Subject: Robotic hand for our research arms

Hello,

We are a small robot-building workshop. We sell arms to university labs that study grasping, each set up for a single customer. Those labs now want a human-like right hand on its own forearm, and we expect to sell about 50 a year.

The hand needs four fingers and a thumb, with 20 joint axes including a pitching wrist. Some joints may move together. It must lift 0.5 kg in a grasp, press with 5 N at the index fingertip and at the thumb, and hold a full grip for a minute. Unloaded, it should close from flat to fist within a second. The wrist should give 2 N m and pitch at least 25° each way. We need the true bending angle of each finger's first two joints and of all three thumb joints.

Please keep the palm within 95 mm wide, and the wrist joint to the longest fingertip within 190 mm. The forearm may be 105 mm across, not counting the cable connections. The whole must stay within 430 mm from the arm's flange face and under 1.3 kg.

It fits arms with an ISO 9409-1-50-4-M6 flange, whose wrists vary in diameter. Customers must be able to mount and remove it without opening it. They have 24 V at 8 A, RS-485, and a stop button with two contacts. Opening either contact must stop the motion while the electronics stay awake. It works indoors, in dry rooms at 15 to 30 °C.

Parts and outside work should stay under €2,500 a hand. We have no money for tooling that only this product would use, and one technician assembles each hand at a bench.

Regards,
Workshop manager

**Design reasoning**

**What 5 N and 0.5 kg ask of the joints**

The worst pinch is with the finger straight. The index pad stands 94 mm from its knuckle, 62 mm from the middle joint and 30 mm from the tip joint.

| Joint | Needed at 5 N | Rated |
|---|---|---|
| Index knuckle | 5 × 94 = 0.47 N m | 0.5 |
| Index middle, with the tip coupled 1:1 | 5 × (62 + 30) + springs = 0.47 N m | 0.5 |
| Thumb tip | 5 × 26 + spring = 0.14 N m | 0.2 |
| Thumb first bend | 5 × 58 + spring = 0.33 N m | 0.4 |
| Thumb swing, at most | 5 × 93 = 0.47 N m | 0.5 |

At the wrist, 0.5 kg held at the fingertips asks 0.8 N m, and the hand's own weight about 0.2 N m. The 2 N m in the brief therefore governs.

**Where the motors go, and how many**

| Choice | Taken | Alternative, and why it loses |
|---|---|---|
| Motors | In the forearm, pulling cords | In the palm: twelve servos of 20 × 34 × 23 mm fill 188 cm³. A palm 95 × 60 × 35 mm has 200 cm³, which leaves nothing for joints. |
| Number | 13 servos for 20 axes | One per axis: at four to a tier, two more tiers add 76 mm, giving 457 mm against 430. Five to a tier could save the length, but seven more servos with spools and cords work against the price. |
| Knuckle return | A second, opposed cord | A spring: the middle joint's cord crosses the knuckle at 2.8 mm radius, and at 83 N bends it with 0.23 N m. Our stronger spring gives 0.04. |
| Wrist servo | Below the axis, with crank and rod | On the axis: a 32 mm servo and its horn leave 12.5 mm between the posts. The sheath slots take 26 mm. |

One servo spreads all four fingers, and each fingertip follows its middle joint. That saves seven servos. Twelve equal servos stand in three tiers of four. Each tier is turned so that a cord station comes every 30°, and every cord rises straight to the top deck.

**Getting force through a moving wrist**

A 3 mm radius spool winds 0.8 mm braided polyethylene cord onto a 6 mm joint pulley, so the ratio is 2:1 and 90° takes 9.4 mm; only the spread's rocker is larger, at 7 mm. Each cord runs in a PTFE-lined sheath through the wrist, which keeps wrist motion out of the finger angles. There are 18 such runs: six opposed pairs and six singles.

Sheath friction is the main loss. With a friction coefficient of 0.1, I estimate that 55% reaches the worst finger joint. The servo then gives 0.5 / (2 × 0.55) = 0.45 N m. It stalls at 1 N m and is limited to 0.7. Each spool's outer end runs in a bracket, so that the servo's shaft does not take the cord's pull alone.

Sheaths end below the bending joints. The middle joint's cord crosses the knuckle bare, once round a bronze idler, and goes on through ceramic eyelets.

**Bending joints**

Each is a 9.4 mm tongue in a 10 mm fork, on a 3 mm pin in two oiled bronze bushes. I estimate 33 MPa on them at peak pull, against 50 allowed. A heel on the tongue stops overextension. Torsion springs straighten every bending joint except the knuckles. Eleven flat potentiometers on the pins read the angles asked for, so cord stretch does not falsify them.

**Spreading four fingers with one servo**

A rocker turns 45°. Four pinned bronze links pass this on as 21°, 7°, 11° and 20° from index to little finger. Only pins turn, and nothing slides in a slot. The palm plate holds the front ends of the pivots. A fifth screw ties its middle to the back wall, so that a grip cannot lift the plate and draw the pins out of the links.

**Wrist**

A servo of 4 N m stall, limited to 3, turns a 12 mm crank, and a rod copies its angle to the palm 1:1. At 30° the rod carries 2 / (0.012 × cos 30°) = 192 N. The crank's outer axle runs in the right post, which takes most of that load off the servo. Palm faces meet the post at ±31°, and the controller stops at 30°.

**Mounting a closed hand**

Screws through the forearm's foot would lie under the main board, so the shells would have to come off. Instead a bare flange is bolted to the arm first. The forearm's foot ring goes over it, and four radial M4 cone-point screws draw it down from outside. Nothing grips the arm, so its diameter does not matter.

**Pieces and processes for 50 a year**

Twenty nylon designs would need twenty moulds, so they are printed.

| Pieces | Material | Process, and what it asks |
|---|---|---|
| Links, tips, palm, shells, plates | PA12 | Powder printing; seats reamed, channels straight so that a drill or wire clears them |
| Decks, crank | Aluminium 6061-T6 | Laser-cut flat; threads and close holes finished by tap or reamer |
| Posts, yokes | Aluminium 6061-T6 | Milled, anodised |
| Flange, foot ring, rocker, spools | Aluminium 6061-T6 | Turned, then drilled, milled or broached |
| Spread links, wrist rod | Phosphor bronze | Laser-cut, eyes reamed |
| Sensor and wrist pins | Stainless 420 | Turned, hardened |
| Adjusters | Brass C360 | Turned |

Servos, bushes, dowels, potentiometers, eyelets, fan and plugs are bought.

**Power, stop and leads**

The 24 V feeds four 12 V, 4 A rails, one for each tier and one for the wrist. One stop contact holds the 24 V motor switch on, and the other enables the converters. The logic supply branches off ahead of both. Each tier is one daisy chain. Two M12 plugs stand on a bracket on the foot ring, so the shells come off with no lead attached. A fan blows up between the servos.

**Assembly and service**

1. Fit the foot ring with its plugs.
2. Build the three tiers, with cords already knotted in the spools, and stack them.
3. Add the top deck with adjusters, posts and wrist drive.
4. Build the fingers aside, lower them into the spread links, and close the palm plate.
5. Fit the thumb, then pin the hand to the posts.
6. Tension the cords at the adjusters, calibrate, and close the shells.

**Check against the brief**

| Target | Verdict |
|---|---|
| 20 axes | Met: 16 in the fingers, 3 in the thumb, 1 at the wrist |
| 5 N at index and thumb | To be tested: 0.47 of 0.5 N m at the index knuckle and middle joint, with friction assumed |
| 0.5 kg grasp | To be tested; the wrist needs 1.0 of its 2 N m |
| Full grip for a minute | To be tested: 30 W in an estimated 1.5 L/s warms the air 17 K |
| Fist within 1 s | To be tested: the middle cord takes in 13.8 mm, or 0.63 s at the servo's free speed |
| Wrist 2 N m, 25° | Angle met, 30°; torque to be tested |
| True joint angles | Met, 11 sensors |
| Palm 95 mm | Met, 85 |
| Wrist to fingertip 190 mm | Met, 164 |
| Forearm 105 mm | Met, 94 over the shells' screw heads, without the plugs and their hood |
| Length 430 mm | Met, 381 with fingers straight |
| 1.3 kg | To be tested: estimated 1.0 to 1.15 kg |
| ISO flange, mounted closed | Met: 31.48 mm spigot, four 6.6 mm holes and a 6 mm dowel hole on a 50 mm circle; the lock screws turn from outside |
| 24 V at 8 A, RS-485 | To be tested: with the finger servos at their limit and the wrist's stalled, they take (12 × 0.63 + 2.7) × 12 V = 123 W, or 5.1 A before losses |
| Two-contact stop | To be tested, but the model has only the main board's outline, so its circuit must be drawn first. There are no brakes: whether the gears hold a loaded wrist must be measured too |
| Dry rooms, 15 to 30 °C | To be tested at 30 °C; the joints are unsealed |
| €2,500 | Not costed; served by coupled joints, one finger-servo type and no moulds. Parts and outside work must be priced before release |
| One technician, no tooling of its own | Not shown: a first hand must be built by one person, and the broach for the spools' spline must be a stock one |

Still open, until the workshop has said whether its labs can work with them:

- The straight fingers never come parallel. About 31° stays between index and little finger.
- The thumb meets the index pad, but not the middle finger's.
- The controller must keep thumb and index finger from colliding. Its limits for that have yet to be worked out, whatever the answer.
- Two pads at 5 N with a friction coefficient of 0.5 hold only 5 N against a weight of 4.9 N, which leaves hardly any margin, so 0.5 kg needs a whole-hand grasp.
- Changing an upper servo means taking the decks apart and rethreading its cords.

design.py (build123d, millimetres) builds the pieces and their assembly, and ends with product, the parts list, where each made piece names the folder of its shop programs. Its other words: bodies: what moves as one, the first standing still; joins: how the copies of a body hold; joints: a tree, each at 0 in the pose drawn; stops: copies that meet at the end of a range; loops: pins that close a linkage; couples: gears, screws, belts and cables; springs: their two ends; cables: drawn only; order: each copy with the way it comes from, and how far; show: about six seconds of the product at work; stands: false if it is held, hung or bolted down; mounted: what a wall, door or bench holds; yearly: how many are made in a year; spec: the ratings, loads, sizes and flows of such a product; drives: what moves each axis; tools: tool points with their payload. Part 1 of 4:

FILE: design.py
"""Tendon-driven right hand on its forearm: 20 axes, 13 servos, 0.5 kg payload."""

import math
from collections import defaultdict, namedtuple

from build123d import *


# ---------------------------------------------------------------- bending joints
# Every bending joint is a tongue in a fork. In a link's own frame X is the pin, Z runs to the fingertip and +Y is the palm side.
BEND = 90
CURL = 3
TONGUE_W, SIDE_PLAY = 9.4, 0.3
FORK_GAP, FORK_LEAD_IN = TONGUE_W + 2 * SIDE_PLAY, 0.8
BARREL_R = 6.5
NECK = 7  # from the pin to the fork's floor, and to where a link grows wider than its tongue
HEEL_FROM, HEEL, HEEL_ROOM_R = 2.5, 5.6, 9.3  # how far behind the pin a tongue's heel stands on the fork's floor, against overextension, and the room that it sweeps
PULLEY_R, CORD_D, SHEATH_D, LEAD_D = 6, 0.8, 2, 0.9
GROOVE_W, GROOVE_R = 1.1, 9.5
PLANE_A, PLANE_B = 1.05, 3.2  # the two planes in which cords work a joint
# Every hole that a cord passes lies on a tangent of its pulley, so that the cord turns on pulleys and in eyelets, and over no rim.
FLEXOR_ANGLE, EXTENSOR_ANGLE, TIE_ANGLE = -12, 196, 189  # where cords from a fork's floor run onto the pulley, from the palm side toward the fingertip
KNOT_AT, KNOT_D, KNOT_FLOOR, ANCHOR_LIFT = (-2.6, 6.8), 2.8, 0.85, 0.25  # a knot's well, how far it reaches past its cord, and how far the cord's hole lies outside the pulley
# Sheaths end below the bending joints. The cord for the joint beyond crosses bare, once round an idler on the pin, and so helps to bend the joint that it crosses.
# That joint's sensor lead passes behind the idler's guard.
IDLER_R, IDLER_FLANGE_R, IDLER_FLANGE_T, IDLER_W, IDLER_X, GUARD_R = 2.8, 3.2, 0.35, 2.4, 2.45, (3.5, 4.3)
CROSSING_X, CROSSING_BACK, LEAD_X, LEAD_Y, POT_LEAD_Y = 2.3, -5.7, 3.5, -4.8, -3.5
EYELET_L, EYELET_THROAT, EYELET_R, EYELET_SINK = 3, 1.1, 3, 2  # polished ceramic, at both ends of that cord's channel: the radius of its bore's flare, and how deep its throat lies
CHANNEL_D, COUPLING_D, WAY_D, CORD_BORE = 2, 1.6, 1.4, 1.2  # every channel is straight, so that a drill or a wire clears it
PRESS, DOWEL_PRESS, RUNNING = 0.03, 0.02, 0.03  # interference of a bush, or of a dowel in nylon; of a dowel in aluminium; play of a pin in a bush or link
SEAT_D, SEAT_DEPTH = 2.1, 3  # a sheath's end in metal
FERRULE_D, FERRULE_L, FERRULE_FLOOR, FERRULE_SEAT_D, FERRULE_LIP = 2.6, 4, 0.4, 2.8, 2  # spreads a sheath's thrust in nylon
SLEEVE_D, SLEEVE_BORE = 1.6, 1.1  # lines a lead's hole in a yoke

# An extensor cord straightens each finger's knuckle, and torsion springs straighten the other joints. Fully bent, none passes 1350 MPa.
# The stronger one is the thumb's: against it stand the thumb's weight, 6 N mm, and the tip's spring by way of the idler, 7 at most.
Spring = namedtuple("Spring", "name wire r pitch turns lean preload")
KNUCKLE_SPRING = Spring("Knuckle spring", 0.7, 5.5, 0.72, 5, 25, 90)  # 21 N mm when straight, 43 when bent
JOINT_SPRING = Spring("Joint spring", 0.5, 4, 0.55, 6, 25, 105)  # 7 to 14 N mm
SPRING_X, SPRING_FOOT, SPRING_ARM = -0.75, 8.8, 4.8
SPRING_ROOM_W, SPRING_ROOM_OPEN, SPRING_PLAY = 4.4, 2, 0.25
SPRING_LIP = 1.1  # behind the room: the wound spring's foot rests on it until the fork's hole takes it
FOOT_HOLE_D, FOOT_HOLE_DEPTH, FOOT_FUNNEL = 1.2, 2.2, 0.35

# Every pin turns in flanged bushes of oiled sintered bronze, which bear 50 MPa; the cords' peak pull puts 33 MPa on them at a knuckle.
Bush = namedtuple("Bush", "name bore outside length flange_d flange_t")
BUSH = Bush("Small bush", 3, 5, 2.5, 6.5, 0.6)  # bending joints, spread and spools
WRIST_BUSH, SWING_BUSH = Bush("Wrist bush", 4, 6, 7, 8, 1), Bush("Swing bush", 4, 6, 10, 8, 1)
FLANGE_PLAY, SEAT_LEAD_IN = 0.4, 0.3
SEAT_UNDER = 0.01  # a seat is drawn that much under its reamer; in nylon it is printed with 0.4 of stock a side
CHEEK_X = FORK_GAP / 2 + BUSH.length  # outer face of a bush
CHEEK_UNDER = 0.05  # a nylon cheek swells and creeps, and only its grip keeps the bush in: it is reamed that much under the bush's size

POT_R, POT_TAIL, POT_T, POT_ROTOR_D, POT_WIPER = 5.5, 6.5, 2.1, 4.8, (8, 0.7)  # 11 x 12 x 2.1 potentiometer
POT_PEGS, POT_PEG_D, POT_PEG_L, POT_PEG_HOLE = [(-4, -3.6), (4, -3.6)], 1, 0.8, 1.1
KEY_D, KEY_FLAT, KEY_PLAY, KEY_L = 2, 0.5, 0.02, 2.3  # the pin's end that turns it: diameter, flat from the axis, clearance and length
KEY_GAP = 0.5  # from the pin's shoulder to the potentiometer: more than the joint's end play, so that the key slides in the rotor and the cheeks take all thrust
KNURL_Z, KNURL_RISE, JOURNAL_PLAY = (5.5, 9.5), 0.08, 0.01  # the straight knurl that keys that pin in its nylon link
PIN_CHAMFER, TIP_PIN_L = 0.2, 14

# ---------------------------------------------------------------- fingers
# The knuckles' axes lie nearly parallel, so that the fingers close side by side; the fan of the open hand is in the roots' crank and skew.
Finger = namedtuple("Finger", "x z lean flex length crank skew sensor")
FINGERS = {
    "index": Finger(-17.6, 45.5, 18.5, 16.5, 34.4, 11.9, -17, -1),
    "middle": Finger(2.1, 54.8, 18.5, 23, 37, 7.2, -8, -1),
    "ring": Finger(15.1, 39.2, 23.5, 3, 39.2, 3.9, -1, 1),
    "little": Finger(31.9, 32.1, 28, 2, 28.4, 2.3, 5, 1),
}
BACK_Y = -8  # the face of a link that its plate lies on
ROOT_W, ROOT_BACK, ROOT_FORK_W, ROOT_CORNER = 11, -7.2, 18.2, 2.5
SPINE_W, SPINE_STEP, SPINE_BEVEL = 6, 3.5, 0.6  # the raised strip on a root's back, which starts that far above the tongue
SENSOR_FORK_X = CHEEK_X + POT_T - ROOT_FORK_W / 2  # such a fork stands aside, so that a rim goes round its sensor
EYELET_BOSS_D = 4.4  # keeps a wall round the lower eyelet of a cranked root
ROOT_WAIST, ROOT_FLARE, LEAD_KNEE = 18, 13, 15  # below the middle joint: where the root starts and ends widening, and where the sensor's lead turns outward
COVER_RELIEF = [(7.2, 6), (5.8, 9), (5.8, 19), (7.2, 22)]  # y, z of a flat on the ring root's palm side, which passes the corner of the palm's cover when fully bent
TIE_DEPTH = 3  # of the coupling cord's knot under the fork's floor
LINK_L, LINK_W, LINK_TOP_W, LINK_CORNER, LINK_CHEEK_R = 32, 18, 16, 2, 4.8

PENTAGON_R, PENTAGON_T, PENTAGON_BEVEL, PENTAGON_SEAT_R = 11.6, 3.5, 1.2, 8
PEG_W, PEG_H, PEG_X, PEG_Z = 5, 3.5, -1.5, -13.2
PLATE_FROM, PLATE_TO, PLATE_W, PLATE_TOP_W = 0, 36.4, 21.8, 18.2
PLATE_EDGE_T, PLATE_CROWN_T, PLATE_CORNER, PLATE_BEVEL = 2.6, 3.8, 2, 0.9
BOSS_D, BOSS_X, BOSS_Z = 4.6, -4, (15, 21)
FIT = 0.15  # play on each side between printed pieces
PILOT_D, CLEAR_D, HEAD_BORE_D, UNDER_HEAD = 1.7, 2.4, 4.6, 1.5  # for 2.2 thread-forming screws
# Two printed pieces shrink differently: one round socket locates them, a slot that points at it clocks them, and the screws away from it pass with room to spare.
DRIFT, WIDE_CLEAR_D = 0.3, 2.8  # what such a slot adds at each end, and those screws' holes

Bullet = namedtuple("Bullet", "length width y")
TIP, SLIM_TIP = Bullet(39, 18.8, -1.5), Bullet(32, 14.6, -1.2)
BULLET_ROWS = [(0, 1), (0.2, 1), (0.4, 0.95), (0.6, 0.86), (0.76, 0.77), (0.88, 0.65), (0.96, 0.42), (1, 0)]  # share of length, share of width
PAD_L, PAD_W, PAD_T, PAD_AT, PAD_SLOPE, PAD_SINK = 14, 7, 1.5, 0.6, 6, 1.6
TIP_WALL, TIP_HOLLOW_Z, ESCAPE_D = 2, 16, 4  # a tip is hollow, and its powder leaves under the pad
TIP_TURN_R, TIP_TURN_SLOT, TIP_FLOOR_Y, TIP_INSERT_Y = 2.5, 3.8, -2, 4.6  # a tip's cord turns round a saddle, in a slot, at the floor of its adjuster's hole
TIP_ADJUSTER_D, TIP_ADJUSTER_L, TIP_ADJUSTER_PITCH, TIP_INSERT_D, TIP_INSERT_L = 5, 4, 0.8, 6, 5  # M5
TIP_KNOT_DEPTH, TIP_SLOT = 1.8, (1, 1)

YOKE_CORNER = 3.2  # the cutter's radius
YOKE_TOP_R, YOKE_FOOT, YOKE_STEP_Z, YOKE_STEP_X = 5.5, 15, 9, (-5.6, 5.5)
SPREAD_X, SPREAD_Z = -2.6, -12  # spread pin in the yoke
YOKE_PASS_X = 3.8  # seat of the middle joint's sheath
TAIL_R, INNER_TAIL_R, TAIL_END, TAIL_T, TAIL_X = 11, 6.5, 2.2, 3.5, -0.3
TAIL_PIN_D, TAIL_PIN_L, SPREAD_PIN_L, SPACER_D, SPACER_BORE = 2, 5, 20, 4, 3.1

# ---------------------------------------------------------------- thumb
THUMB_X, THUMB_Y, THUMB_Z = -36.2, 6.3, 17.2
THUMB_YAW, THUMB_TILT, THUMB_L, THUMB_BELLY = 26, 56, 35, 4
DIMPLE_D, DIMPLE_Y, DIMPLE_Z, CREASE_Y, CREASE_Z, FLANK_RELIEF = 3.5, 1.5, (12.5, 17.5), (-5.6, -4.6), (8.5, 22), 0.8  # on the link's flank
SWING_TILT, THUMB_SWING = 60, (-90, 5)
# Along the swing axis, from the root's hub back into the palm's side block
HUB_Z, HUB_NOSE_R, SWING_PULLEY_Z, SWING_PIN_TOP, SWING_KNURL_Z = (-4, 1.5, 5), 4.5, -2, 7, (2, 8)
SWING_BUSH_Z, HOUSING_R, HOUSING_END, SWING_POT_Z = -14.2, 6, -19.5, -18.4
CLIP_GROOVE_D, CLIP_D, CLIP_T, CLIP_PLAY = 3.2, 7, 0.6, 0.05  # DIN 6799
STOP_ANGLE, STOP_R, STOP_W, STOP_Z, STOP_SEAT_R = 62, (7, 12.5), 16.4, (-9, 0.3), 8.7  # sheath stop of the swing cords
THUMB_ROOT_FROM, THUMB_BAY_Z, THUMB_BAY_Y = 3, 11.5, 1.1  # the open bay in which the bending sheaths turn out of the root
THUMB_PASS_X = 4.4  # seat of the tip's sheath

# ---------------------------------------------------------------- palm
# The palm's own frame stands on the crown of the dome, in the plane of the knuckles.
DOME_TOP, HAND_Y = 215.5, 7
WRIST_Z, WRIST_RANGE, WRIST_LUG_R = 5, 31, 5.5  # the controller keeps a degree short of the stops
WALL_IN, WALL_OUT, PALM_IN, PALM_OUT = -8.5, -11.5, 6.8, 9.8
BACK_WALL = [(-33, 20), (-33, 37), (-31, 39.5), (-34, 46), (-27, 52.5), (-26.5, 46.5), (-25, 46.5), (-25, 54.5), (-21.7, 55), (-21.7, 45.5), (-11.5, 44.5), (-11, 52),
             (-9.3, 62), (-2.5, 65), (-2, 58.5), (5.5, 58.5), (6, 66), (10.5, 65.5), (13, 58.5), (13.7, 46.4), (20.5, 45), (31, 38), (38.5, 33.5), (41, 29), (41, 5), (28, 5), (26, 7.5), (-28, 7.5), (-28, 20)]
GUSSET_WINDOW = [(-32, 45.5), (-27.5, 46.3), (-30.5, 41.5)]
# Ribs and shoulders are rows of (z, x from, x to, y of the back); blocks are an outline in (x, z) and the y of the back.
LEFT_SHOULDER = [(9.5, -26.5, -19.5, -15), (14, -27.5, -18.5, -17.5), (21, -28, -17.5, -19), (33, -28, -16.5, -19.5), (39, -27.5, -17, -18), (43.5, -26.5, -19, -15.5), (46, -25.5, -21.5, -13)]
LEFT_FLANK = [(-33, 20), (-29.5, 21), (-28, 10), (-26, 10), (-26, 45), (-33, 36)], -15
CROSS_BAR = [(-20, 44), (4.5, 41.5), (3, 29), (-18, 29)], -18
LEFT_RIB = [(29, -12.5, -6.3, -18.7), (35, -12, -6, -20.5), (42.5, -11.5, -5.7, -20.5), (44, -11.4, -5.5, -18.5), (52, -11, -4.2, -16), (53, -10.7, -4.1, -14), (60.5, -8.6, -3.4, -12.5)]
KNUCKLE_STEP = [(-6, 42), (-5, 50.5), (5.2, 50), (4.3, 41)], -15.5
KNUCKLE_CAP = [(-4, 50), (-3, 57.5), (6.2, 57.5), (5.2, 49.5)], -13
ROUND_BOSS, ROUND_BOSS_R, ROUND_BOSS_Y = (-12, 17), 5.2, -14
SMALL_RIBS = [((-18.5, -6), (17, 29.5), -12.8), ((-6.7, -4.6), (18, 29.5), -16), ((-3.2, -0.6), (9, 29.5), -14.5)]
RIGHT_SHOULDER = [(13, 25), (13, 46.5), (20.5, 45), (31, 38), (38.5, 33.5), (40.5, 29), (40.5, 24), (30, 24)]
RIGHT_SHOULDER_Y, RIGHT_SHOULDER_R = -20, 7.5
SHOULDER_SEAM, SEAM_W, SEAM_DEPTH = [(30, 23), (30.8, 28), (36, 37)], 0.8, 0.6  # runs up from the right block's edge, over the shoulder
RIGHT_FACE = [(13, 26), (30, 25), (30, 14), (27, 13.5), (21, 11), (19, 15), (13, 16)], -17.5
RIGHT_BLOCK = [(30, 26), (39, 26), (39, 12), (37.5, 3), (29, 3.5), (30, 14)], -19.5
RIGHT_CHEEK = [(38, 29), (41.3, 29), (42.3, 12), (39.5, 2), (36, 2), (38, 12)], -16
THUMB_ARM = [(-11, -37, -34, -4.5), (-9, -39.5, -33.3, -7), (-4, -41.8, -33.3, -11.5), (-1, -41.5, -33.4, -13.5), (9, -40.5, -31.5, -13.5), (21, -38.3, -31.5, -13.5), (31, -36.5, -31.3, -11), (36, -34, -31, -10)]
THUMB_ARM_IN = -2.3
THUMB_ARM_FOOT = [(-35, -0.5), (-26.3, 0.5), (-26.3, -6), (-35, -10)], -7
LEFT_WALL_X, LEFT_WALL_Z, LEFT_WEB_X = (-29.2, -25.2), (11.8, 20.7), -33
WRIST_LUGS, WRIST_LUG_FOOT = [(-28.8, -26.3, 13.2), (-18.7, -13, 13.2), (35.3, 41, 16.5)], 7.5  # x from, x to, top
# Each wrist pin is knurled in its outer lug, and a clip in a slot of the palm body keeps it from walking.
WristPin = namedtuple("WristPin", "name start way length knurl groove slot")  # x of its outer end, its way along x, and from there; the way that the slot opens, from +y toward +z
WRIST_PINS = [WristPin("Wrist pin", WRIST_LUGS[0][0], 1, 15.8, 2.2, 13, -25), WristPin("Long wrist pin", WRIST_LUGS[-1][1], -1, 20.5, 3, 3.6, -90)]
# The wrist's rod works on a lever of the palm body. A bridge before the right post ties it to the outer lug, and bears one of the two stop faces.
LEVER_HUB_X, LEVER_HUB_R, INNER_LUG_X = 20.5, 5, (24, 27.7)
INNER_LUG_WEB = [(-9, 13.5), (-6, 13.5), (0, 11.5), (2, 11.5), (2, 0.8), (0, 0.3), (-5, 3), (-9, 5)]
LEVER_SIDE = [(1.5, 9), (12, 8.5), (12, 1.5), (1.5, 0.8)]
BRIDGE_SIDE = [(1.5, 11.5), (11, 11.5), (14.5, 7.5), (12, 1.5), (1.5, 0.8)]
BACK_STOP_SIDE = [(-6.8, 9), (-11.5, 9), (-11.5, 2.5), (-6.8, 2.5)]
PALM_SCREWS, PILLAR_D = [(-32.5, 31.5), (38.15, 14.2), (-27.2, 18.4), (-15.85, 10.6)], 5  # the first two have spigots, and the first stands on a pillar
# A fifth screw, on a pillar between the middle and ring fingers' yokes, ties the plate's middle to the back wall, so that the fingers can't lift it and draw their pins out of the links.
PILLAR_SCREW, PILLAR_SEAT_Y, PILLAR_HEAD_ROOM = (2.2, 31.5), PALM_IN + UNDER_HEAD, 0.8  # its head is sunk, and the cover's rim is notched over it
SPIGOT_D, SPIGOT_H, SPIGOT_SEAT_DEPTH = 4, 1, 1.2
SPIGOT_SEAT_D = SPIGOT_D + 2 * FIT
HEEL_RECESS_R = 8

RIB = [(8.5, 1, 12.8, -16), (12.3, 1.2, 12.8, -23), (21, 1.8, 12.8, -25.5), (27, 2.2, 12.8, -25.8), (33, 2.7, 12.8, -25.3), (39, 3.4, 12.8, -24.2), (45, 4.2, 12.8, -22.5), (51, 5.2, 12.8, -20),
       (56.5, 6.1, 12.8, -17), (57, 6.2, 12.8, -14.5), (59, 6.5, 12.8, -14.5)]
RIB_SCREWS = [(10.5, 47), (7, 10.8)]

# Spread: two opposed cords turn a rocker, and four pinned links pass its turn on to the yokes' tails, behind which they lie.
ROCKER_AT, ROCKER_R, ROCKER_SWING = (-11, 21.5), 7, 45
ROCKER_RIM_R, ROCKER_T, ROCKER_HUB_D, ROCKER_GROOVE_W = 7.8, 4, 5, 1.2
ROCKER_CRANKS = {"index": (5, 112.5), "little": (4.3, 292.5)}  # radius, and angle from +x toward +z
ROCKER_KNOT_R, ROCKER_KNOT_ANGLES = 6.5, (160, 184)
SPREAD_DRIVERS = {"index": "rocker", "little": "rocker", "ring": "little", "middle": "ring"}
SPREAD_LINK_T, SPREAD_LINK_W, SPREAD_EYE_R, SPREAD_LINK_Y, SPREAD_LINK_BOW = 1.5, 2.4, 1.9, -6.75, {"ring": 1.2}
SPREAD_STOP_X, SPREAD_STOP_Y, SPREAD_STOP_TOP = (-13, -1.5), -1.8, 13.2
SPREAD_SEAT_TILTS, SPREAD_SEAT_Z = (0, 35), 11.3  # of the two sheaths' seats, from upright

PALM_PLATE = [(-22, 7.5), (-12, 7.5), (-12, 13), (13, 13), (13, 11.8), (41, 11.8), (41, 17), (33, 24), (20, 32), (12, 37), (6, 45), (-1, 50), (-9, 49), (-13, 40), (-28, 41), (-35.8, 33.5),
              (-35.8, 29.8), (-29.2, 26), (-29.2, 16), (-22, 16)]
ROOT_ROOM_X = (-7, 6)
SENSOR_BOARD_X, SENSOR_BOARD_Z, SENSOR_BOARD_Y, SENSOR_BOARD_T = (-17, 12.2), (15, 31.5), 12.8, 1
COVER_SCREWS = [(-7, 28.5), (9.6, 24.3)]
COVER_X, COVER_Z, COVER_TOP, COVER_WALL = (-19.5, 14), (9, 33.3), 18.3, 1.3
# Each sensor has a three-pin socket of its own on the sensor board: x, z of its mouth, and the board's side, 1 toward the cover.
LOW_ROW, HIGH_ROW, SOCKET_H, HAND_SOCKET_X = SENSOR_BOARD_Z[0], 26.6, 1.8, 8.1
SENSOR_SOCKETS = {"index knuckle": (-12.4, LOW_ROW, -1), "index middle": (-13.2, HIGH_ROW, -1), "middle knuckle": (-5.8, LOW_ROW, -1), "middle middle": (-1.3, HIGH_ROW, -1),
                  "ring knuckle": (0.8, LOW_ROW, -1), "ring middle": (5.3, HIGH_ROW, -1), "little knuckle": (7.4, LOW_ROW, -1), "little middle": (0.8, LOW_ROW, 1),
                  "thumb swing": (-5.8, LOW_ROW, 1), "thumb middle": (-12.4, LOW_ROW, 1), "thumb tip": (-13.2, HIGH_ROW, 1)}

# ---------------------------------------------------------------- wrist
POST_DEPTH, POST_SCREW_Y = 13, 3.5
LEFT_POST, RIGHT_POST, RIGHT_FOOT, POST_CRANK = (-26, -19), (28, 35), (23, 29.5), (26, 33)
POST_FILLET = 1
GUIDE_Z, GUIDE_SLOTS, GUIDE_SLOT_W, GUIDE_NOTCH_X = (-7, -2), [(-13, 1.5), (3, 14.5)], 8.6, (-9.5, -2.5)
GUIDE_BARREL_X, GUIDE_TOP, GUIDE_BACK_TOP, GUIDE_NECK_W, GUIDE_BEVEL = (-12.7, 16), 7.2, 3.5, 11, 3
WRIST_SERVO = (32, 45.2, 24.7)
WRIST_SERVO_X, WRIST_SERVO_END, HORN_D, HORN_T, HORN_PCD = 13.5, 10.2, 20, 2.5, 14
WRIST_SERVO_SCREWS = [(x, y) for x in (-12.5, 7.5) for y in (-20, 10)]
LEVER, CRANK_T, ROD_T, ROD_EYE_R, ROD_W, ROD_PIN_D = 12, 4, 2.5, 3.5, 5, 3
CRANK_AXLE_L, CRANK_AXLE_IN = 12, 0.3  # a dowel on the crank's axis, which turns in the right post and takes the rod's load off the servo
CRANK_AXLE_SEAT_D = 3.96  # that dowel is h8, so that it runs free in a bush that pressing has closed; this is its seat in the crank
ROD_PLAY, CRANK_JOURNAL_D, CRANK_PIN_HEAD, CRANK_PIN_PRESS, CRANK_PIN_CHAMFER = 0.06, 4, (5.5, 1), 0.02, 0.3  # the crank pin is stepped, so that its knurl passes the rod's eye
CRANK_X = WRIST_SERVO_X + HORN_T
ROD_X = CRANK_X + CRANK_T + 0.2
CLEVIS_T, CLEVIS_R, CLEVIS_PLAY, ROD_PIN_L = 3.5, 3.8, 0.25, 10

# ---------------------------------------------------------------- forearm
DOME = [(0, 0), (10, 1.1), (19, 4.2), (26.6, 8), (32, 11.7), (35.3, 15), (37.6, 18.5), (40.2, 24.5), (42.2, 31.5), (43.6, 38.5), (44.5, 45.5), (45.2, 54), (45.8, 70), (46, 90)]  # radius, depth below the crown
SHELL_R, SHELL_WALL, SHELL_RIB = 46, 1.8, 2
SEAM_BOSS_X, SEAM_BOSS_D, SEAM_BOSS_Z = 42.3, 7, (43.5, 138)
SEAM_RECESS_W = 5  # for a seam screw's head; it is open to the side, so that the skin keeps no feather edge
SHELL_SCREW_ANGLES, SHELL_SCREW_Z = (22, 158), 8
WRIST_OPENING = [(-29.5, -1), (36, -1), (36, 14.5), (26, 14.5), (26, 25), (13, 25), (11, 17), (-11, 17), (-13, 30), (-24.5, 35), (-31, 30), (-36.3, 22.5), (-29.5, 14.5)]
WRIST_SILL = [(-1, 17.5), (14.5, 21.5)]  # y, depth below the crown: beside the right post the dome is steep, and that opening's rim is cut blunt
# Two M12 panel plugs stand on a bracket of the frame, which takes the cables' pull. The rear shell's hood goes over them, and comes off with no lead on it.
PORT_X, PORT_Y, PORT_Z = 12.5, 64, 35
PORT_W, PORT_T, PORT_TOP, PORT_TOE, PORT_SCREWS = 44, 2, 45.5, (13, 34), [(-9, 38), (9, 38)]
BLISTER_W, BLISTER_Z, BLISTER_R, BLISTER_HOLE = 53, (9.6, 48.2), 5, 18.5
BLISTER_Y = PORT_Y + SIDE_PLAY + SHELL_WALL
PANEL_PLUG_D, PANEL_PLUG_IN, PANEL_PLUG_OUT, PANEL_HEX, PANEL_NUT_T = 12, 9, 14, 15, 3
LAMP_D, LAMP_Z = 3, 22.5  # a light pipe between them
VENT_ANGLES, VENT_Z, VENT_W = range(12, 49, 6), (15, 39), 2.6  # on each side of the hood, 850 mm2 in all

# The tool's side of ISO 9409-1-50-4-M6: a spigot, a dowel hole and four holes for cap screws, whose heads lie in a dish. Heights are from the spigot's end
FLANGE_D, FLANGE_FACE, FLANGE_WEB, FLANGE_T = 68, 3, 7, 10
FLANGE_PCD, FLANGE_BOLT_CLEAR, FLANGE_PILOT, FLANGE_DOWEL = 50, 6.6, 31.48, 6
FLANGE_BORE, FLANGE_DISH_R, FLANGE_EDGE, FLANGE_FIT = 26, 31, 0.5, 0.05
# That flange is bolted to the arm bare. The forearm's foot ring is set over it, and four radial cone-point screws, turned from outside, draw its shoulder down on the flange's rim.
RING_Z, RING_SHOULDER_R, RING_POCKET_R, RING_POCKET_W, RING_FLOOR = (3.5, 12), 31.5, 38.8, 6, 2
RING_POCKETS = [(-12, 12), (59, 66), (168, 192), (239, 297)]  # from angle, to angle
LOCK_ANGLES, LOCK_Z, LOCK_D, LOCK_L, LOCK_NOTCH_W = range(49, 360, 90), 7, 4, 8, 5
LOCK_SEAT_D, LOCK_DRAW = 4.4, 0.2  # a screw's conical seat, and how far that lies below the screw
CLOCK_ANGLE, CLOCK_Z, CLOCK_D, CLOCK_L, CLOCK_FROM = 329, 8.5, 2, 10, 31.5  # a dowel in the ring enters a notch in the flange's rim
SPIGOT_R, SPIGOT_PLAY = 43.6, 0.2  # the ring's outside, which the shells are screwed to
BOARD_R, BOARD_T, BOARD_EDGE_Y, BOARD_STANDOFF, BOARD_NOTCH_R = 41, 1.6, 37, 25, 4.5  # it hangs from the lowest deck; its pins' ends stand 5 above the flange's screws
BOARD_SCREWS = [(19, 24), (-24, 19), (-19, -24), (24, -19)]

DECK_R, DECK_T, TOP_DECK_T = 42.2, (2, 2.5, 2), 3  # the middle tier's cords pull midway between the columns
STANDOFF, STANDOFF_AF, STUD_L = 36, 5, 6
TIER_ANGLES, DECKS = (15, 75, 45), ("Fan deck", "Motor deck", "Upper deck")
TIER_Z = [RING_Z[1] + (k + 1) * STANDOFF + sum(DECK_T[:k + 1]) for k in range(3)]  # upper face of each motor deck
TOP_Z = TIER_Z[-1] + STANDOFF + TOP_DECK_T
# The fan blows into a tray under the lowest deck, which is shut outside the tray. The air rises between the servos, through 840 mm2 in each deck, and leaves at the wrist.
FAN_W, FAN_T, FAN_PITCH, FAN_TURN = 40, 10, 32, 45
TRAY_R, TRAY_H, TRAY_WALL, TRAY_BOSS_D, TRAY_PILOT_D, TRAY_CUP_D = 34.5, 6.5, 1.5, 6, 2.3, 6.4
DECK_HOLE_D, CORD_HOLE_D, WINDOW_AT, WINDOW_D = 22, 3.4, (14, 22), 14  # a cord passes the decks without touching, wherever it lies in its spool's groove
TRAY_Z = RING_Z[1] + STANDOFF - TRAY_H
BOARD_Z = TRAY_Z + TRAY_H - TRAY_WALL - BOARD_STANDOFF - BOARD_T
COLUMN_R, COLUMN_ANGLE = 38.5, 37
LANE_R, LANE_D, LANE_SHIFT = 41, 4.5, 1.5  # notches in the decks' rims for the leads; two that share one lie so many degrees aside
FEED_LANES, WRIST_LANE = (337, 67, 97), 157
SERVO = (23, 20, 34)
SERVO_AT, SERVO_AXIS_Z, SERVO_SCREWS = (18.8, 4), 24.5, [(7.5, -6), (-3, 6)]
SERVO_BOSS, SHAFT_D, SHAFT_L = 1, 5.5, 2.8
SPLINE_TEETH, SPLINE_D, SPLINE_ROOT_D, SPLINE_PRESS = 25, 4.95, 4.4, 0.02  # the 25-tooth spline of micro servos
SOCKET_AT, PLUG, PLUG_GRIP = (4.5, 14), (9.8, 7, 3.8), 0.04
SPOOL_R, SPOOL_HUB_D, SPOOL_HUB_L, SPOOL_GROOVE, SPOOL_FLANGE_D, SPOOL_L = 3, 14.4, 4, 2.4, 8, 7
SPOOL_SPLINE_L, SPOOL_PILOT_D, SPOOL_HOLE_DEPTH, SPOOL_JOURNAL_L, ANODISE_ROOM = 3, 4.5, 3.4, 2.8, 0.03
SPOOL_KNOT_R, SPOOL_WELL_DEPTH, SPOOL_HOLE_EDGE = 5, 2.4, 0.3  # each of two opposed cords has a well in the hub, in which its knot lies below the face
SPOOL_GROOVE_AT = SPOOL_HUB_L + SPOOL_GROOVE / 2
SPOOL_FROM = SERVO[0] / 2 + SERVO_BOSS + 0.2
CORD_R = SERVO_AT[0] + SPOOL_FROM + SPOOL_GROOVE_AT  # how far from the forearm's axis the cords rise
BRACKET_X = SPOOL_FROM + SPOOL_L + 0.2  # a bracket carries each spool's outer end, and three quarters of its cord's pull
BRACKET_R, BRACKET_FOOT, BRACKET_KNEE, BRACKET_SCREWS = 5.3, (15, 6), 15, [(18.7, -2.8), (18.7, 2.8)]
ADJUSTER_SHANK, ADJUSTER_HEAD, ADJUSTER_D, ADJUSTER_BORE, ADJUSTER_UP = 8, 5, 5, 1.5, 3.5
ADJUSTER_CHAMFER, ADJUSTER_RUN_OUT, ADJUSTER_SPAN = 0.3, 1, 8  # the last between those of two opposed cords
GROMMET_HOLE, GROMMET_D, GROMMET_BORE, GROMMET_LIP = 6, 9, 3.5, 1.2
M2_CLEAR, M3_CLEAR = 2.4, 3.4

# Which servo works which joint: the angle round the forearm at which its cord rises.
CORD_ANGLES = {"index knuckle": 195, "index middle": 225, "middle knuckle": 255, "middle middle": 105, "ring knuckle": 75, "ring middle": 45,
               "little knuckle": 345, "little middle": 315, "spread": 285, "thumb swing": 165, "thumb middle": 135, "thumb tip": 15}
OPPOSED = ("spread", "thumb swing", *(f"{digit} knuckle" for digit in FINGERS))

# ---------------------------------------------------------------- cords and leads
BUS_D, BEND_RADII = 1.3, 3.3  # a flat three-core lead's thickness; diameters to a bend's radius
# A sheath rises from its adjuster, turns at corners under the dome (x, y, height above the top deck) and in the hand, and drops straight into its seat. Each turns as little as its way allows.
# The thumb's pass before the wrist's axis, and lie in bows that pay out what wrist and swing ask for, with 5 or more to spare; its bending joints' last corners are in its root's frame.
Route = namedtuple("Route", "rise dome hand drop")
ROUTES = {  # the cord that the servo winds in as the joint's angle grows, and the opposed one
    "index knuckle": [Route(12.5, [(-5.5, 6, 42.5)], [(-8.5, 3, 10.5)], 8), Route(12.5, [(-8.5, 7.5, 44)], [(-10, 1, 11)], 7.5)],
    "index middle": [Route(13, [(-11.5, 4.5, 43)], [(-11.5, 5.5, 14.5)], 7)],
    "middle knuckle": [Route(21, [(-9.5, 4.5, 42)], [(-6.5, 0, 11.5)], 11), Route(20, [(-4, 5, 43)], [(-4, 0, 5.5)], 5)],
    "middle middle": [Route(12, [(-7, 10, 42)], [(-4, 2, 12)], 13)],
    "ring knuckle": [Route(12.5, [(4, 7, 36)], [(5, 0, 11)], 4), Route(12, [(5, 9.5, 43)], [(8, 0, 13)], 4.5)],
    "ring middle": [Route(13.5, [(-3, 9, 43)], [(-0.5, 2.5, 7)], 10.5)],
    "little knuckle": [Route(12, [(10, 4.5, 44.5)], [(14, -2, 5.5)], 4.5), Route(12, [(23.5, -1, 25.5), (5.5, 4, 43)], [(10.5, -2, 6.5)], 5.5)],
    "little middle": [Route(12.5, [(8.5, 5, 44)], [(11.5, 3.5, 8)], 6)],
    "spread": [Route(22, [(-5.5, 4, 39)], [(-7, -3, 3)], 5), Route(22, [(-0.5, 7, 43)], [], 5.5)],
    "thumb swing": [Route(14.5, [(-9.5, 33.5, 25), (-15, 27, 38)], [], 4.5), Route(14.5, [(-18.5, 33, 25.5), (-26, 27, 38)], [], 4)],
    "thumb middle": [Route(9.5, [(-26.5, 25, 13), (-11, 15.5, 27.5), (-19.5, 18, 38)], [(-10, 2, 6.5)], 6.5)],
    "thumb tip": [Route(22, [(25, 23.5, 32.5), (-10.5, 19, 34.5)], [(-12, 5.5, 7)], 8.5)],
}
SHEATH_R, NOTCH_X, NOTCH_Z, SUPPLY_WIRE_D = 7, -11.3, 10.5, 1.7  # a sheath's bends; the palm plate's notch, where the leads pass
LEAD_DETOURS = {"index knuckle": [(-14, 6, 14.5)], "index middle": [(-20.5, -2, 20.5), (-14.5, 6.5, 15.5)], "middle middle": [(-1.5, -3.5, 31)],
                "ring knuckle": [(10.5, 4, 16)], "ring middle": [(10.5, -4.5, 19.5), (9.5, 1, 13)],
                "little knuckle": [(25.5, 4.5, 12.5)], "little middle": [(23.5, -2.5, 17), (7.5, 3.5, 12)], "thumb swing": [(-10.5, -0.5, 13.5)]}  # round the sheaths and the pillar in the palm
THUMB_SLEEVE_BAY, THUMB_SLEEVE_WAY = [(1, 6.7, 14.6), (-9.6, 6.7, 7.1)], [(-22, 21, -4), (-11.3, 15.4, -2), (-11.3, 15.4, 9)]
HAND_LEAD_BOW = [(19, 27, 26), (16, 22, 41)]
FEED_SOCKETS = [(30, -8.4), (30, 8.4), (-30, 8.4)]  # on the main board, one for each tier
WRIST_SOCKET, HAND_SOCKET, FAN_SOCKET = (-30, -8.4), (22, 15.5), (-21, 11.5)
LEAD_UNDER_TRAY = {FEED_SOCKETS[1]: [(26, 26)], FEED_SOCKETS[2]: [(-19, 15.5)], HAND_SOCKET: [(24, 25.5)]}  # round the main board's standoffs
WRIST_LEAD_CORNER, PIGTAIL_Y = (-33, 10), (48, 43)  # between the top tier's servo and cords; where the supply's and the control's pigtail cross over
SUPPLY_SOCKET_X, CONTROL_SOCKET_X = -9.5, 9.6
SUPPLY_CONTACT, CONTROL_CONTACT = 8, 2  # how far behind the board's edge their contacts lie
PLUG_TOP, UNDER_TRAY = BOARD_Z + BOARD_T + 8, TRAY_Z - 5


# ================================================================ features that many pieces share
UPRIGHT = (Align.CENTER, Align.CENTER, Align.MIN)
X, Y, Z = Vector(1, 0, 0), Vector(0, 1, 0), Vector(0, 0, 1)


def point(frame, *p):
    return (frame * Pos(Vector(*p))).position


def heading(frame, way):
    return point(frame, way) - frame.position


def across(x):
    """A plane for sketches in (y, z) that are extruded toward +x."""
    return Plane.YZ.offset(x)


def facing(y):
    """A plane for sketches in (x, z) that are extruded toward -y."""
    return Plane.XZ.offset(-y)


def level(z):
    return Plane.XY.offset(z)


def polar(r, angle):
    return r * math.cos(math.radians(angle)), r * math.sin(math.radians(angle))


def both(v):
    return -v, v


def meets(radius, y, z, turn):
    """The angle from +Y toward +Z at which a cord from (y, z) runs onto a drum; turn is 1 if it then winds that way round."""
    return math.degrees(math.atan2(z, y) + turn * math.acos(radius / math.hypot(y, z)))


def tangent(x, angle, z):
    """The point at height z on the cord that runs onto a joint's pulley at that angle."""
    cos, sin = polar(1, angle)
    return Vector(x, (PULLEY_R - z * sin) / cos, z)


def block(x, y, z, mode=Mode.ADD):
    with Locations((min(x), min(y), min(z))):
        Box(*(abs(b - a) for a, b in (x, y, z)), align=Align.MIN, mode=mode)


def prism(plane, outline, amount, mode=Mode.ADD):
    with BuildSketch(plane) as shape:
        Polygon(*outline, align=None)
    return extrude(shape.sketch, amount, mode=mode)


def rod(start, end, d, mode=Mode.ADD):
    way = Vector(end) - Vector(start)
    with Locations(Plane(start, z_dir=way)):
        Cylinder(d / 2, way.length, align=UPRIGHT, mode=mode)


def bore(start, end, d):
    rod(start, end, d, Mode.SUBTRACT)


def slotted(start, end, d, along, length=2 * DRIFT):
    """A hole drawn out by length, half of it each way."""
    way = Vector(end) - Vector(start)
    with BuildSketch(Plane(start, x_dir=along, z_dir=way)) as outline:
        SlotCenterToCenter(length, d)
    extrude(outline.sketch, way.length, mode=Mode.SUBTRACT)


def taper(start, way, d, depth, d_end=0):
    """A countersink, a lead-in or a drill's point."""
    with Locations(Plane(start, z_dir=way)):
        Cone(d / 2, d_end / 2, depth, align=UPRIGHT, mode=Mode.SUBTRACT)


def drilled(start, end, d):
    """A blind hole that ends in the point of a 118 degree drill."""
    bore(start, end, d)
    taper(end, Vector(end) - Vector(start), d, 0.3 * d)


def lead_in(mouth, way, d, size=0.3):
    taper(mouth, way, d + 2 * size, size, d)


def reamed(mouth, end, d):
    """The seat of a bush or pin, with its lead-in."""
    bore(mouth, end, d - SEAT_UNDER)
    lead_in(mouth, Vector(end) - Vector(mouth), d - SEAT_UNDER, SEAT_LEAD_IN)


def spigot(x, y, z):
    """Stands on the face at y, and centres the next piece."""
    with BuildPart(mode=Mode.PRIVATE) as stub:
        rod((x, y, z), (x, y + SPIGOT_H, z), SPIGOT_D)
        chamfer(stub.faces().sort_by(Axis.Y)[-1].edges(), 0.3)
    add(stub.part)


def link_section(frame, width, back, corner, front=BARREL_R):
    with BuildSketch(Plane(frame)) as section:
        with Locations((0, (back + front) / 2)):
            RectangleRounded(width, front - back, corner)
    return section.sketch


def bush_seat(mouth, way, depth, bush=BUSH, under=0):
    """A seat for a bush whose flange lies flush at the mouth, reamed so much under the bush's size."""
    mouth, way = Vector(mouth), Vector(way)
    bore(mouth, mouth + way * bush.flange_t, bush.flange_d + FLANGE_PLAY)
    reamed(mouth + way * bush.flange_t, mouth + way * depth, bush.outside - under)


def room_r(spring):
    return spring.r + spring.wire / 2 + SPRING_PLAY


def tongue_back(spring):
    return -max(BARREL_R, room_r(spring) + SPRING_LIP)


def tongue(back):
    with BuildSketch(across(-TONGUE_W / 2)) as side:
        with BuildLine():
            barrel = CenterArc((0, 0), BARREL_R, 0, -90)
            Polyline(barrel @ 1, (-HEEL_FROM, -NECK), (-HEEL, -NECK), (back, -math.sqrt(HEEL ** 2 + NECK ** 2 - back ** 2)), (back, NECK), (BARREL_R, NECK), barrel @ 0)
        make_face()
    extrude(side.sketch, TONGUE_W, dir=X)
    for x in both(TONGUE_W / 2):
        reamed((x, 0, 0), (-x, 0, 0), BUSH.bore)


def cord_groove(x, bridge=None):
    """A pulley's groove; behind and above the point bridge it is left out."""
    with BuildSketch(across(x - GROOVE_W / 2)) as groove:
        with Locations((0, NECK)):
            Rectangle(2 * GROOVE_R, 2 * GROOVE_R, align=(Align.CENTER, Align.MAX))
        Circle(PULLEY_R - CORD_D / 2, mode=Mode.SUBTRACT)
        if bridge:
            with Locations(bridge):
                Rectangle(4 * GROOVE_R, 4 * GROOVE_R, align=(Align.MAX, Align.MIN), mode=Mode.SUBTRACT)
    extrude(groove.sketch, GROOVE_W, mode=Mode.SUBTRACT)


def anchor_way(x, side=-1):
    """From where a cord leaves its pulley, straight to its knot; side is -1 for a flexor, 1 for an extensor."""
    radius = PULLEY_R + ANCHOR_LIFT
    return Vector(x, *polar(radius, meets(radius, *KNOT_AT, side))), Vector(x, *KNOT_AT)


def pulley(x, extensor=False):
    """A pulley's groove, the bridge that its cord's knot bears on, and the knot's well."""
    cord_groove(x, (anchor_way(x)[0].Y, anchor_way(x, 1)[0].Z if extensor else -2 * GROOVE_R))
    for side in both(1) if extensor else (-1,):
        start, knot = anchor_way(x, side)
        bore(start + (start - knot) * 0.2, knot, CORD_BORE)
    bore((x - KNOT_FLOOR, *KNOT_AT), (LINK_W, *KNOT_AT), KNOT_D)


def spring_room(spring):
    """The room for a spring's coil, with the slot for its arm."""
    with BuildSketch(across(-TONGUE_W / 2)) as room:
        with Locations((-room_r(spring), 0)):
            Rectangle(2 * GROOVE_R, GROOVE_R, align=(Align.MIN, Align.MAX))
        Rectangle(GROOVE_R, SPRING_ROOM_OPEN, align=Align.MIN)
        Circle(room_r(spring))
        with Locations(Rot(0, 0, CURL - spring.lean) * Pos(-spring.r - spring.wire / 2 - 0.02, 0)):
            Rectangle(FOOT_HOLE_D, SPRING_ARM + 0.3, align=Align.MIN)
        Circle(spring.r - spring.wire / 2 - 2 * SPRING_PLAY, mode=Mode.SUBTRACT)
    extrude(room.sketch, SPRING_ROOM_W, mode=Mode.SUBTRACT)


def cord_way(head, x):
    """Straight through a link, from its idler to the pulley at head: the throats of its two eyelets."""
    return Vector(PLANE_B, IDLER_R, NECK + EYELET_SINK), point(head, tangent(x, FLEXOR_ANGLE, -NECK - EYELET_SINK))


def eyelet_seats(head, x):
    """The floor of each eyelet's seat, and the way out of it."""
    low, high = cord_way(head, x)
    along = (high - low).normalized()
    return [(throat - out * EYELET_L / 2, out) for throat, out in ((low, -along), (high, along))]


def lead_way(head, knee_x=LEAD_X):
    """Two straights through a link: from its tongue to a knee, and on to the tail of the sensor at head."""
    return Vector(LEAD_X, LEAD_Y, NECK), point(head, knee_x, POT_LEAD_Y, -LEAD_KNEE), point(head, CHEEK_X + 0.8, POT_LEAD_Y, 0.5 - POT_TAIL)


def lead_channel(start, knee, end):
    for mouth in (start, end):
        drilled(mouth + (mouth - knee).normalized() * 2, knee + (knee - mouth).normalized() * 0.5, CHANNEL_D)


def crossing(head, x, knee_x=LEAD_X):
    """Room beside a tongue's pulley for an idler and a lead, with the guard between them, and the ways of cord and lead to the fork at head."""
    inner, outer = GUARD_R
    with BuildSketch(across(CROSSING_X)) as room:
        with Locations((CROSSING_BACK, NECK)):
            Rectangle(2 * GROOVE_R, 2 * GROOVE_R, align=(Align.MIN, Align.MAX))
        Circle(outer, mode=Mode.SUBTRACT)
        Circle(inner)
        Rectangle(GROOVE_R, GROOVE_R, align=(Align.MIN, Align.CENTER))
    extrude(room.sketch, TONGUE_W / 2 - CROSSING_X, mode=Mode.SUBTRACT)
    for floor, out in eyelet_seats(head, x):
        bore(floor, floor + out * 1.5 * EYELET_L, FERRULE_SEAT_D)
    bore(*cord_way(head, x), CHANNEL_D)
    lead_channel(*lead_way(head, knee_x))


def foot_hole(z, spring):
    """The hole in a fork's floor that holds the spring's foot; z is the pin's height."""
    y = -spring.r - spring.wire / 2 + FOOT_HOLE_D / 2 - 0.02
    return (SPRING_X, y, z - NECK), (SPRING_X, y, z - NECK - FOOT_HOLE_DEPTH)


def open_fork(z, radius, under=0):
    """The gap between two cheeks round a pin at height z, flared for the tongue, with the bushes' seats."""
    half, flare = FORK_GAP / 2, z + radius - FORK_LEAD_IN
    prism(facing(GROOVE_R), [(-half, z - NECK), (half, z - NECK), (half, flare), (half + 1, flare + 1), (-half - 1, flare + 1), (-half, flare)], 2 * GROOVE_R, Mode.SUBTRACT)
    for side in both(1):
        bush_seat((side * CHEEK_X, 0, z), (-side, 0, 0), BUSH.length, under=under)


def pot_outline(play=0):
    """A potentiometer, its tail toward -Y."""
    with BuildSketch() as outline:
        Circle(POT_R + play)
        Rectangle(2 * (POT_R + play), POT_TAIL + play, align=(Align.CENTER, Align.MAX))
    return outline.sketch

def fork(z, sensor, spring=JOINT_SPRING):
    """Two nylon cheeks round a pin at height z; sensor: the +X cheek has a pocket in which a potentiometer lies flush."""
    x, width, radius = (SENSOR_FORK_X, ROOT_FORK_W, BARREL_R) if sensor else (0, LINK_TOP_W, LINK_CHEEK_R)
    with BuildSketch(across(x - width / 2)) as side:
        with Locations((0, z)):
            Circle(radius)
            Rectangle(2 * radius, NECK, align=(Align.CENTER, Align.MAX))
    extrude(side.sketch, width)
    open_fork(z, radius, CHEEK_UNDER)
    mouth, end = foot_hole(z, spring)
    drilled(mouth, end, FOOT_HOLE_D)
    lead_in(mouth, -Z, FOOT_HOLE_D, FOOT_FUNNEL)
    for side_x in both(1):
        bore((side_x * CHEEK_X, 0, z), (side_x * width, 0, z), BUSH.flange_d + FLANGE_PLAY)
    if sensor:
        extrude(across(CHEEK_X) * Pos(0, z) * pot_outline(FIT), POT_T, mode=Mode.SUBTRACT)
        for y, down in POT_PEGS:
            bore((CHEEK_X, y, z + down), (CHEEK_X - POT_PEG_L - 0.2, y, z + down), POT_PEG_D + 2 * FIT)


def screw_from_palm_side(x, z, d=CLEAR_D):
    bore((x, BACK_Y, z), (x, 0, z), d)
    bore((x, BACK_Y + PEG_H + UNDER_HEAD, z), (x, 2 * BARREL_R, z), HEAD_BORE_D)


def pentagon_outline(radius):
    """Point toward the wrist; the full-size pentagon's upper edge lies just under the middle joint."""
    centre = -PENTAGON_R * math.cos(math.radians(36)) - 0.1
    return [(x, centre + z) for x, z in (polar(radius, -90 + 72 * k) for k in range(5))]


def root_head(spring=JOINT_SPRING):
    """The upper end of a finger's or the thumb's root, round the middle joint's pin: the fork, and the pentagon's seat."""
    seat = [(u, min(v, -NECK - 0.3)) for u, v in pentagon_outline(PENTAGON_SEAT_R)]
    prism(facing(-2), [seat[k] for k in (0, 1, 4)], -2 - BACK_Y)
    fork(0, sensor=True, spring=spring)
    half = PEG_W / 2 + FIT
    block((PEG_X - half, PEG_X + half), (2 * BACK_Y, BACK_Y + PEG_H), (PEG_Z - half, PEG_Z + half), Mode.SUBTRACT)
    screw_from_palm_side(PEG_X, PEG_Z)


def root_sections(aside=lambda z: 0):
    """Waist, flare and floor of a root, below the middle joint's pin; aside gives how far the stem lies off the fork's middle."""
    rows = [(-ROOT_WAIST, 0, ROOT_W, ROOT_BACK, ROOT_CORNER), (-ROOT_FLARE, 0, ROOT_FORK_W - 1.5, BACK_Y, 2), (-NECK, SENSOR_FORK_X, ROOT_FORK_W, BACK_Y, 0.8)]
    return [link_section(Pos(x + aside(z), 0, z), *size) for z, x, *size in rows]


# ================================================================ fingers
def head_place(f):
    """The middle joint in the frame of a finger's knuckle."""
    return Pos(-f.crank, 0, f.length) * Rot(0, f.skew, 0)


def stem_aside(f, z):
    """How far a root's stem lies off the middle of its fork, at z from the fork's pin."""
    neck = point(head_place(f).inverse(), 0, 0, NECK)
    return neck.X * (z + NECK) / (neck.Z + NECK)


def root_knee_x(f):
    return LEAD_X + stem_aside(f, -LEAD_KNEE)


TIE_WAY = [tangent(PLANE_A, TIE_ANGLE, z) for z in (-NECK, -NECK - TIE_DEPTH)]


def finger_root(f):
    head, (mouth, knot) = head_place(f), TIE_WAY
    with BuildPart() as stem:
        loft([link_section(head.inverse() * Pos(0, 0, NECK), ROOT_W, ROOT_BACK, ROOT_CORNER), *root_sections(lambda z: stem_aside(f, z))], ruled=True)
        spine = [(z, stem_aside(f, z)) for z in (point(head.inverse(), 0, 0, NECK + SPINE_STEP).Z, -ROOT_FLARE)]
        add(rib_body([(z, x - SPINE_W / 2, x + SPINE_W / 2, BACK_Y) for z, x in spine], ROOT_BACK + 1, SPINE_BEVEL))
        root_head()
        # Anchor of the cord that couples the tip joint
        bore(mouth + (mouth - knot) * 0.1, knot, CORD_BORE)
        bore((PLANE_A + 0.6, 2 * BACK_Y, knot.Z), (PLANE_A + 0.6, knot.Y + KNOT_FLOOR, knot.Z), KNOT_D)
    with BuildPart() as root:
        add(stem.part.moved(head))
        tongue(ROOT_BACK)
        pulley(PLANE_A, extensor=True)
        low, high = cord_way(head, PLANE_B)
        rod(low + (low - high).normalized(), (low + high) / 2, EYELET_BOSS_D)
        crossing(head, PLANE_B, root_knee_x(f))
    return root.part


def make_index_root():
    return finger_root(FINGERS["index"])


def make_middle_root():
    return finger_root(FINGERS["middle"])


def make_ring_root():
    with BuildPart() as root:
        add(finger_root(FINGERS["ring"]))
        prism(across(-ROOT_W), COVER_RELIEF, 2 * ROOT_W, Mode.SUBTRACT)
    return root.part


def make_little_root():
    return finger_root(FINGERS["little"])


LINK_END = Pos(0, 0, LINK_L)
COUPLING_ANGLE = meets(PULLEY_R, 0, LINK_L / 2, 1)  # the coupling cord runs on the tangent that the link's two pulleys share
COUPLING_WAY = [tangent(PLANE_A, COUPLING_ANGLE, z) for z in (NECK, LINK_L - NECK)]


def link_body(top, belly, spring, sensor):
    tongue(tongue_back(spring))
    loft([link_section(Pos(0, 0, NECK), LINK_W, BACK_Y, LINK_CORNER, BARREL_R + belly), top], ruled=True)
    spring_room(spring)
    fork(LINK_L, sensor)
    low, high = BOSS_Z
    bore((BOSS_X, 2 * BACK_Y, low), (BOSS_X, BACK_Y + PEG_H, low), BOSS_D + 2 * FIT)
    slotted((BOSS_X, 2 * BACK_Y, high), (BOSS_X, BACK_Y + PEG_H, high), BOSS_D + 2 * FIT, Z)
    screw_from_palm_side(BOSS_X, low)
    screw_from_palm_side(BOSS_X, high, WIDE_CLEAR_D)


def make_middle_link():
    with BuildPart() as link:
        link_body(link_section(LINK_END * Pos(0, 0, -NECK), LINK_TOP_W, BACK_Y, 1.6), 0, JOINT_SPRING, sensor=False)
        pulley(PLANE_B)
        cord_groove(PLANE_A)
        start, end = COUPLING_WAY
        bore(start + (start - end) * 0.03, end + (end - start) * 0.03, COUPLING_D)
    return link.part


def make_thumb_link():
    with BuildPart() as link:
        link_body(link_section(LINK_END * Pos(SENSOR_FORK_X, 0, -NECK), ROOT_FORK_W, BACK_Y, 0.8), THUMB_BELLY, KNUCKLE_SPRING, sensor=True)
        pulley(PLANE_A)
        crossing(LINK_END, PLANE_A)
        floor = LINK_W / 2 - FLANK_RELIEF
        block((floor, LINK_W), CREASE_Y, CREASE_Z, Mode.SUBTRACT)
        for z in DIMPLE_Z:
            bore((floor, DIMPLE_Y, z), (LINK_W, DIMPLE_Y, z), DIMPLE_D)
    return link.part


def pad_place(size):
    """The flat on a fingertip's palm side: Z points out of it."""
    (a, wide_a), (b, wide_b) = next(pair for pair in zip(BULLET_ROWS, BULLET_ROWS[1:]) if pair[1][0] >= PAD_AT)
    half = size.width / 2 * (wide_a + (wide_b - wide_a) * (PAD_AT - a) / (b - a))
    return Pos(0, size.y + half - PAD_SINK, NECK + PAD_AT * size.length) * Rot(PAD_SLOPE - 90, 0, 0)


TIP_TURN_AT = TIP_FLOOR_Y, NECK + TIP_TURN_R - CORD_D / 2
TIP_KNOT_Z = TIP_TURN_AT[1] + TIP_TURN_R


def fingertip(size):
    with BuildPart() as hollow:
        with BuildSketch(facing(size.y)):
            rows = [(share * size.width / 2 - TIP_WALL, max(TIP_HOLLOW_Z, NECK + along * size.length)) for along, share in BULLET_ROWS[1:-2]]
            Polygon((0, rows[0][1]), *rows, (0, rows[-1][1]), align=None)
        revolve(axis=Axis((0, size.y, 0), (0, 0, 1)))
        with Locations(pad_place(size) * Pos(0, 0, -TIP_WALL)):
            Box(2 * size.width, 2 * size.length, size.width, align=UPRIGHT, mode=Mode.SUBTRACT)
        with Locations(pad_place(size) * Pos(0, (PAD_L - PAD_W) / 2, 0)):
            Cylinder(ESCAPE_D / 2, 4 * TIP_WALL)
    with BuildPart() as tip:
        with BuildSketch(facing(size.y)):
            with BuildLine():
                flank = Spline([(share * size.width / 2, NECK + along * size.length) for along, share in BULLET_ROWS], tangents=[(0, 1), (-1, 0)])
                Polyline(flank @ 1, (0, NECK), flank @ 0)
            make_face()
        revolve(axis=Axis((0, size.y, 0), (0, 0, 1)))
        chamfer(tip.faces().sort_by(Axis.Z)[0].edges(), 0.6)
        with Locations(pad_place(size)):
            Box(2 * size.width, 2 * size.length, size.width, align=UPRIGHT, mode=Mode.SUBTRACT)
        add(hollow.part, mode=Mode.SUBTRACT)
        tongue(tongue_back(JOINT_SPRING))
        spring_room(JOINT_SPRING)
        cord_groove(PLANE_A)
        with BuildSketch(across(PLANE_A - GROOVE_W / 2)) as slot:  # open at both ends, and straight from each to its corner
            with Locations((TIP_FLOOR_Y, NECK)):
                Rectangle(TIP_TURN_SLOT, TIP_KNOT_Z + CORD_BORE - NECK, align=(Align.MAX, Align.MIN))
            with Locations(TIP_TURN_AT):
                Circle(TIP_TURN_R - CORD_D / 2, mode=Mode.SUBTRACT)
        extrude(slot.sketch, GROOVE_W, mode=Mode.SUBTRACT)
        mouth = PLANE_A, size.width, TIP_KNOT_Z
        bore(mouth, (PLANE_A, TIP_INSERT_Y, TIP_KNOT_Z), TIP_INSERT_D + 2 * FIT)
        bore(mouth, (PLANE_A, TIP_FLOOR_Y, TIP_KNOT_Z), TIP_INSERT_D)
    return tip.part


def make_fingertip():
    return fingertip(TIP)


def make_slim_tip():
    return fingertip(SLIM_TIP)


def make_tip_adjuster():
    """A hollow slotted screw that holds the knot of a tip's cord: each turn out takes up 0.8 of cord, 8 degrees of the tip."""
    with BuildPart() as screw:
        Cylinder(TIP_ADJUSTER_D / 2, TIP_ADJUSTER_L, align=UPRIGHT)
        Hole(CORD_BORE / 2)
        drilled((0, 0, TIP_ADJUSTER_L), (0, 0, TIP_ADJUSTER_L - TIP_KNOT_DEPTH), KNOT_D)
        block(both(TIP_ADJUSTER_D), both(TIP_SLOT[0] / 2), (TIP_ADJUSTER_L - TIP_SLOT[1], TIP_ADJUSTER_L), Mode.SUBTRACT)
    return screw.part


def make_tip_pad():
    with BuildPart() as pad:
        with BuildSketch():
            SlotOverall(PAD_L, PAD_W, rotation=90)
        extrude(amount=PAD_T)
    return pad.part


def heel_room(z):
    """A hollow in a plate's inner face, for the heel that swings about a pin at height z."""
    bore((-FORK_GAP / 2, 0, z), (FORK_GAP / 2, 0, z), 2 * HEEL_ROOM_R)


def make_pentagon():
    with BuildPart() as plate:
        with BuildSketch(facing(BACK_Y)) as outline:
            Polygon(*pentagon_outline(PENTAGON_R), align=None)
        extrude(amount=PENTAGON_T)
        fillet(plate.edges().filter_by(Axis.Y), 1.6)
        chamfer(plate.faces().sort_by(Axis.Y)[0].edges(), PENTAGON_BEVEL)
        block((PEG_X - PEG_W / 2, PEG_X + PEG_W / 2), (BACK_Y, BACK_Y + PEG_H), (PEG_Z - PEG_W / 2, PEG_Z + PEG_W / 2))
        chamfer(plate.faces().sort_by(Axis.Y)[-1].edges(), 0.3)
        bore((PEG_X, BACK_Y + PEG_H, PEG_Z), (PEG_X, BACK_Y - 2.1, PEG_Z), PILOT_D)
        heel_room(0)
    return plate.part


def make_long_plate():
    middle = (PLATE_FROM + PLATE_TO) / 2
    with BuildPart() as plate:
        with BuildSketch(facing(BACK_Y)) as outline:
            Polygon((-PLATE_W / 2, PLATE_FROM), (PLATE_W / 2, PLATE_FROM), (PLATE_TOP_W / 2, PLATE_TO), (-PLATE_TOP_W / 2, PLATE_TO), align=None)
            chamfer(outline.vertices(), PLATE_CORNER)
        extrude(amount=2 * PLATE_CROWN_T)
        with BuildSketch(across(-PLATE_W)):
            with BuildLine():
                crown = ThreePointArc((BACK_Y - PLATE_EDGE_T, PLATE_FROM - 1), (BACK_Y - PLATE_CROWN_T, middle), (BACK_Y - PLATE_EDGE_T, PLATE_TO + 1))
                Polyline(crown @ 1, (0, PLATE_TO + 1), (0, PLATE_FROM - 1), crown @ 0)
            make_face()
        extrude(amount=2 * PLATE_W, mode=Mode.INTERSECT)
        chamfer(plate.faces().sort_by(Axis.Y)[0].edges(), PLATE_BEVEL)
        for z in BOSS_Z:
            rod((BOSS_X, BACK_Y, z), (BOSS_X, BACK_Y + PEG_H, z), BOSS_D)
        chamfer([face.outer_wire().edge() for face in plate.faces().group_by(Axis.Y)[-1]], 0.3)
        for z in BOSS_Z:
            bore((BOSS_X, BACK_Y + PEG_H, z), (BOSS_X, BACK_Y - 2.1, z), PILOT_D)
        heel_room(LINK_L)
    return plate.part


TAIL_Z, INNER_TAIL_Z = SPREAD_Z - TAIL_R, SPREAD_Z - INNER_TAIL_R
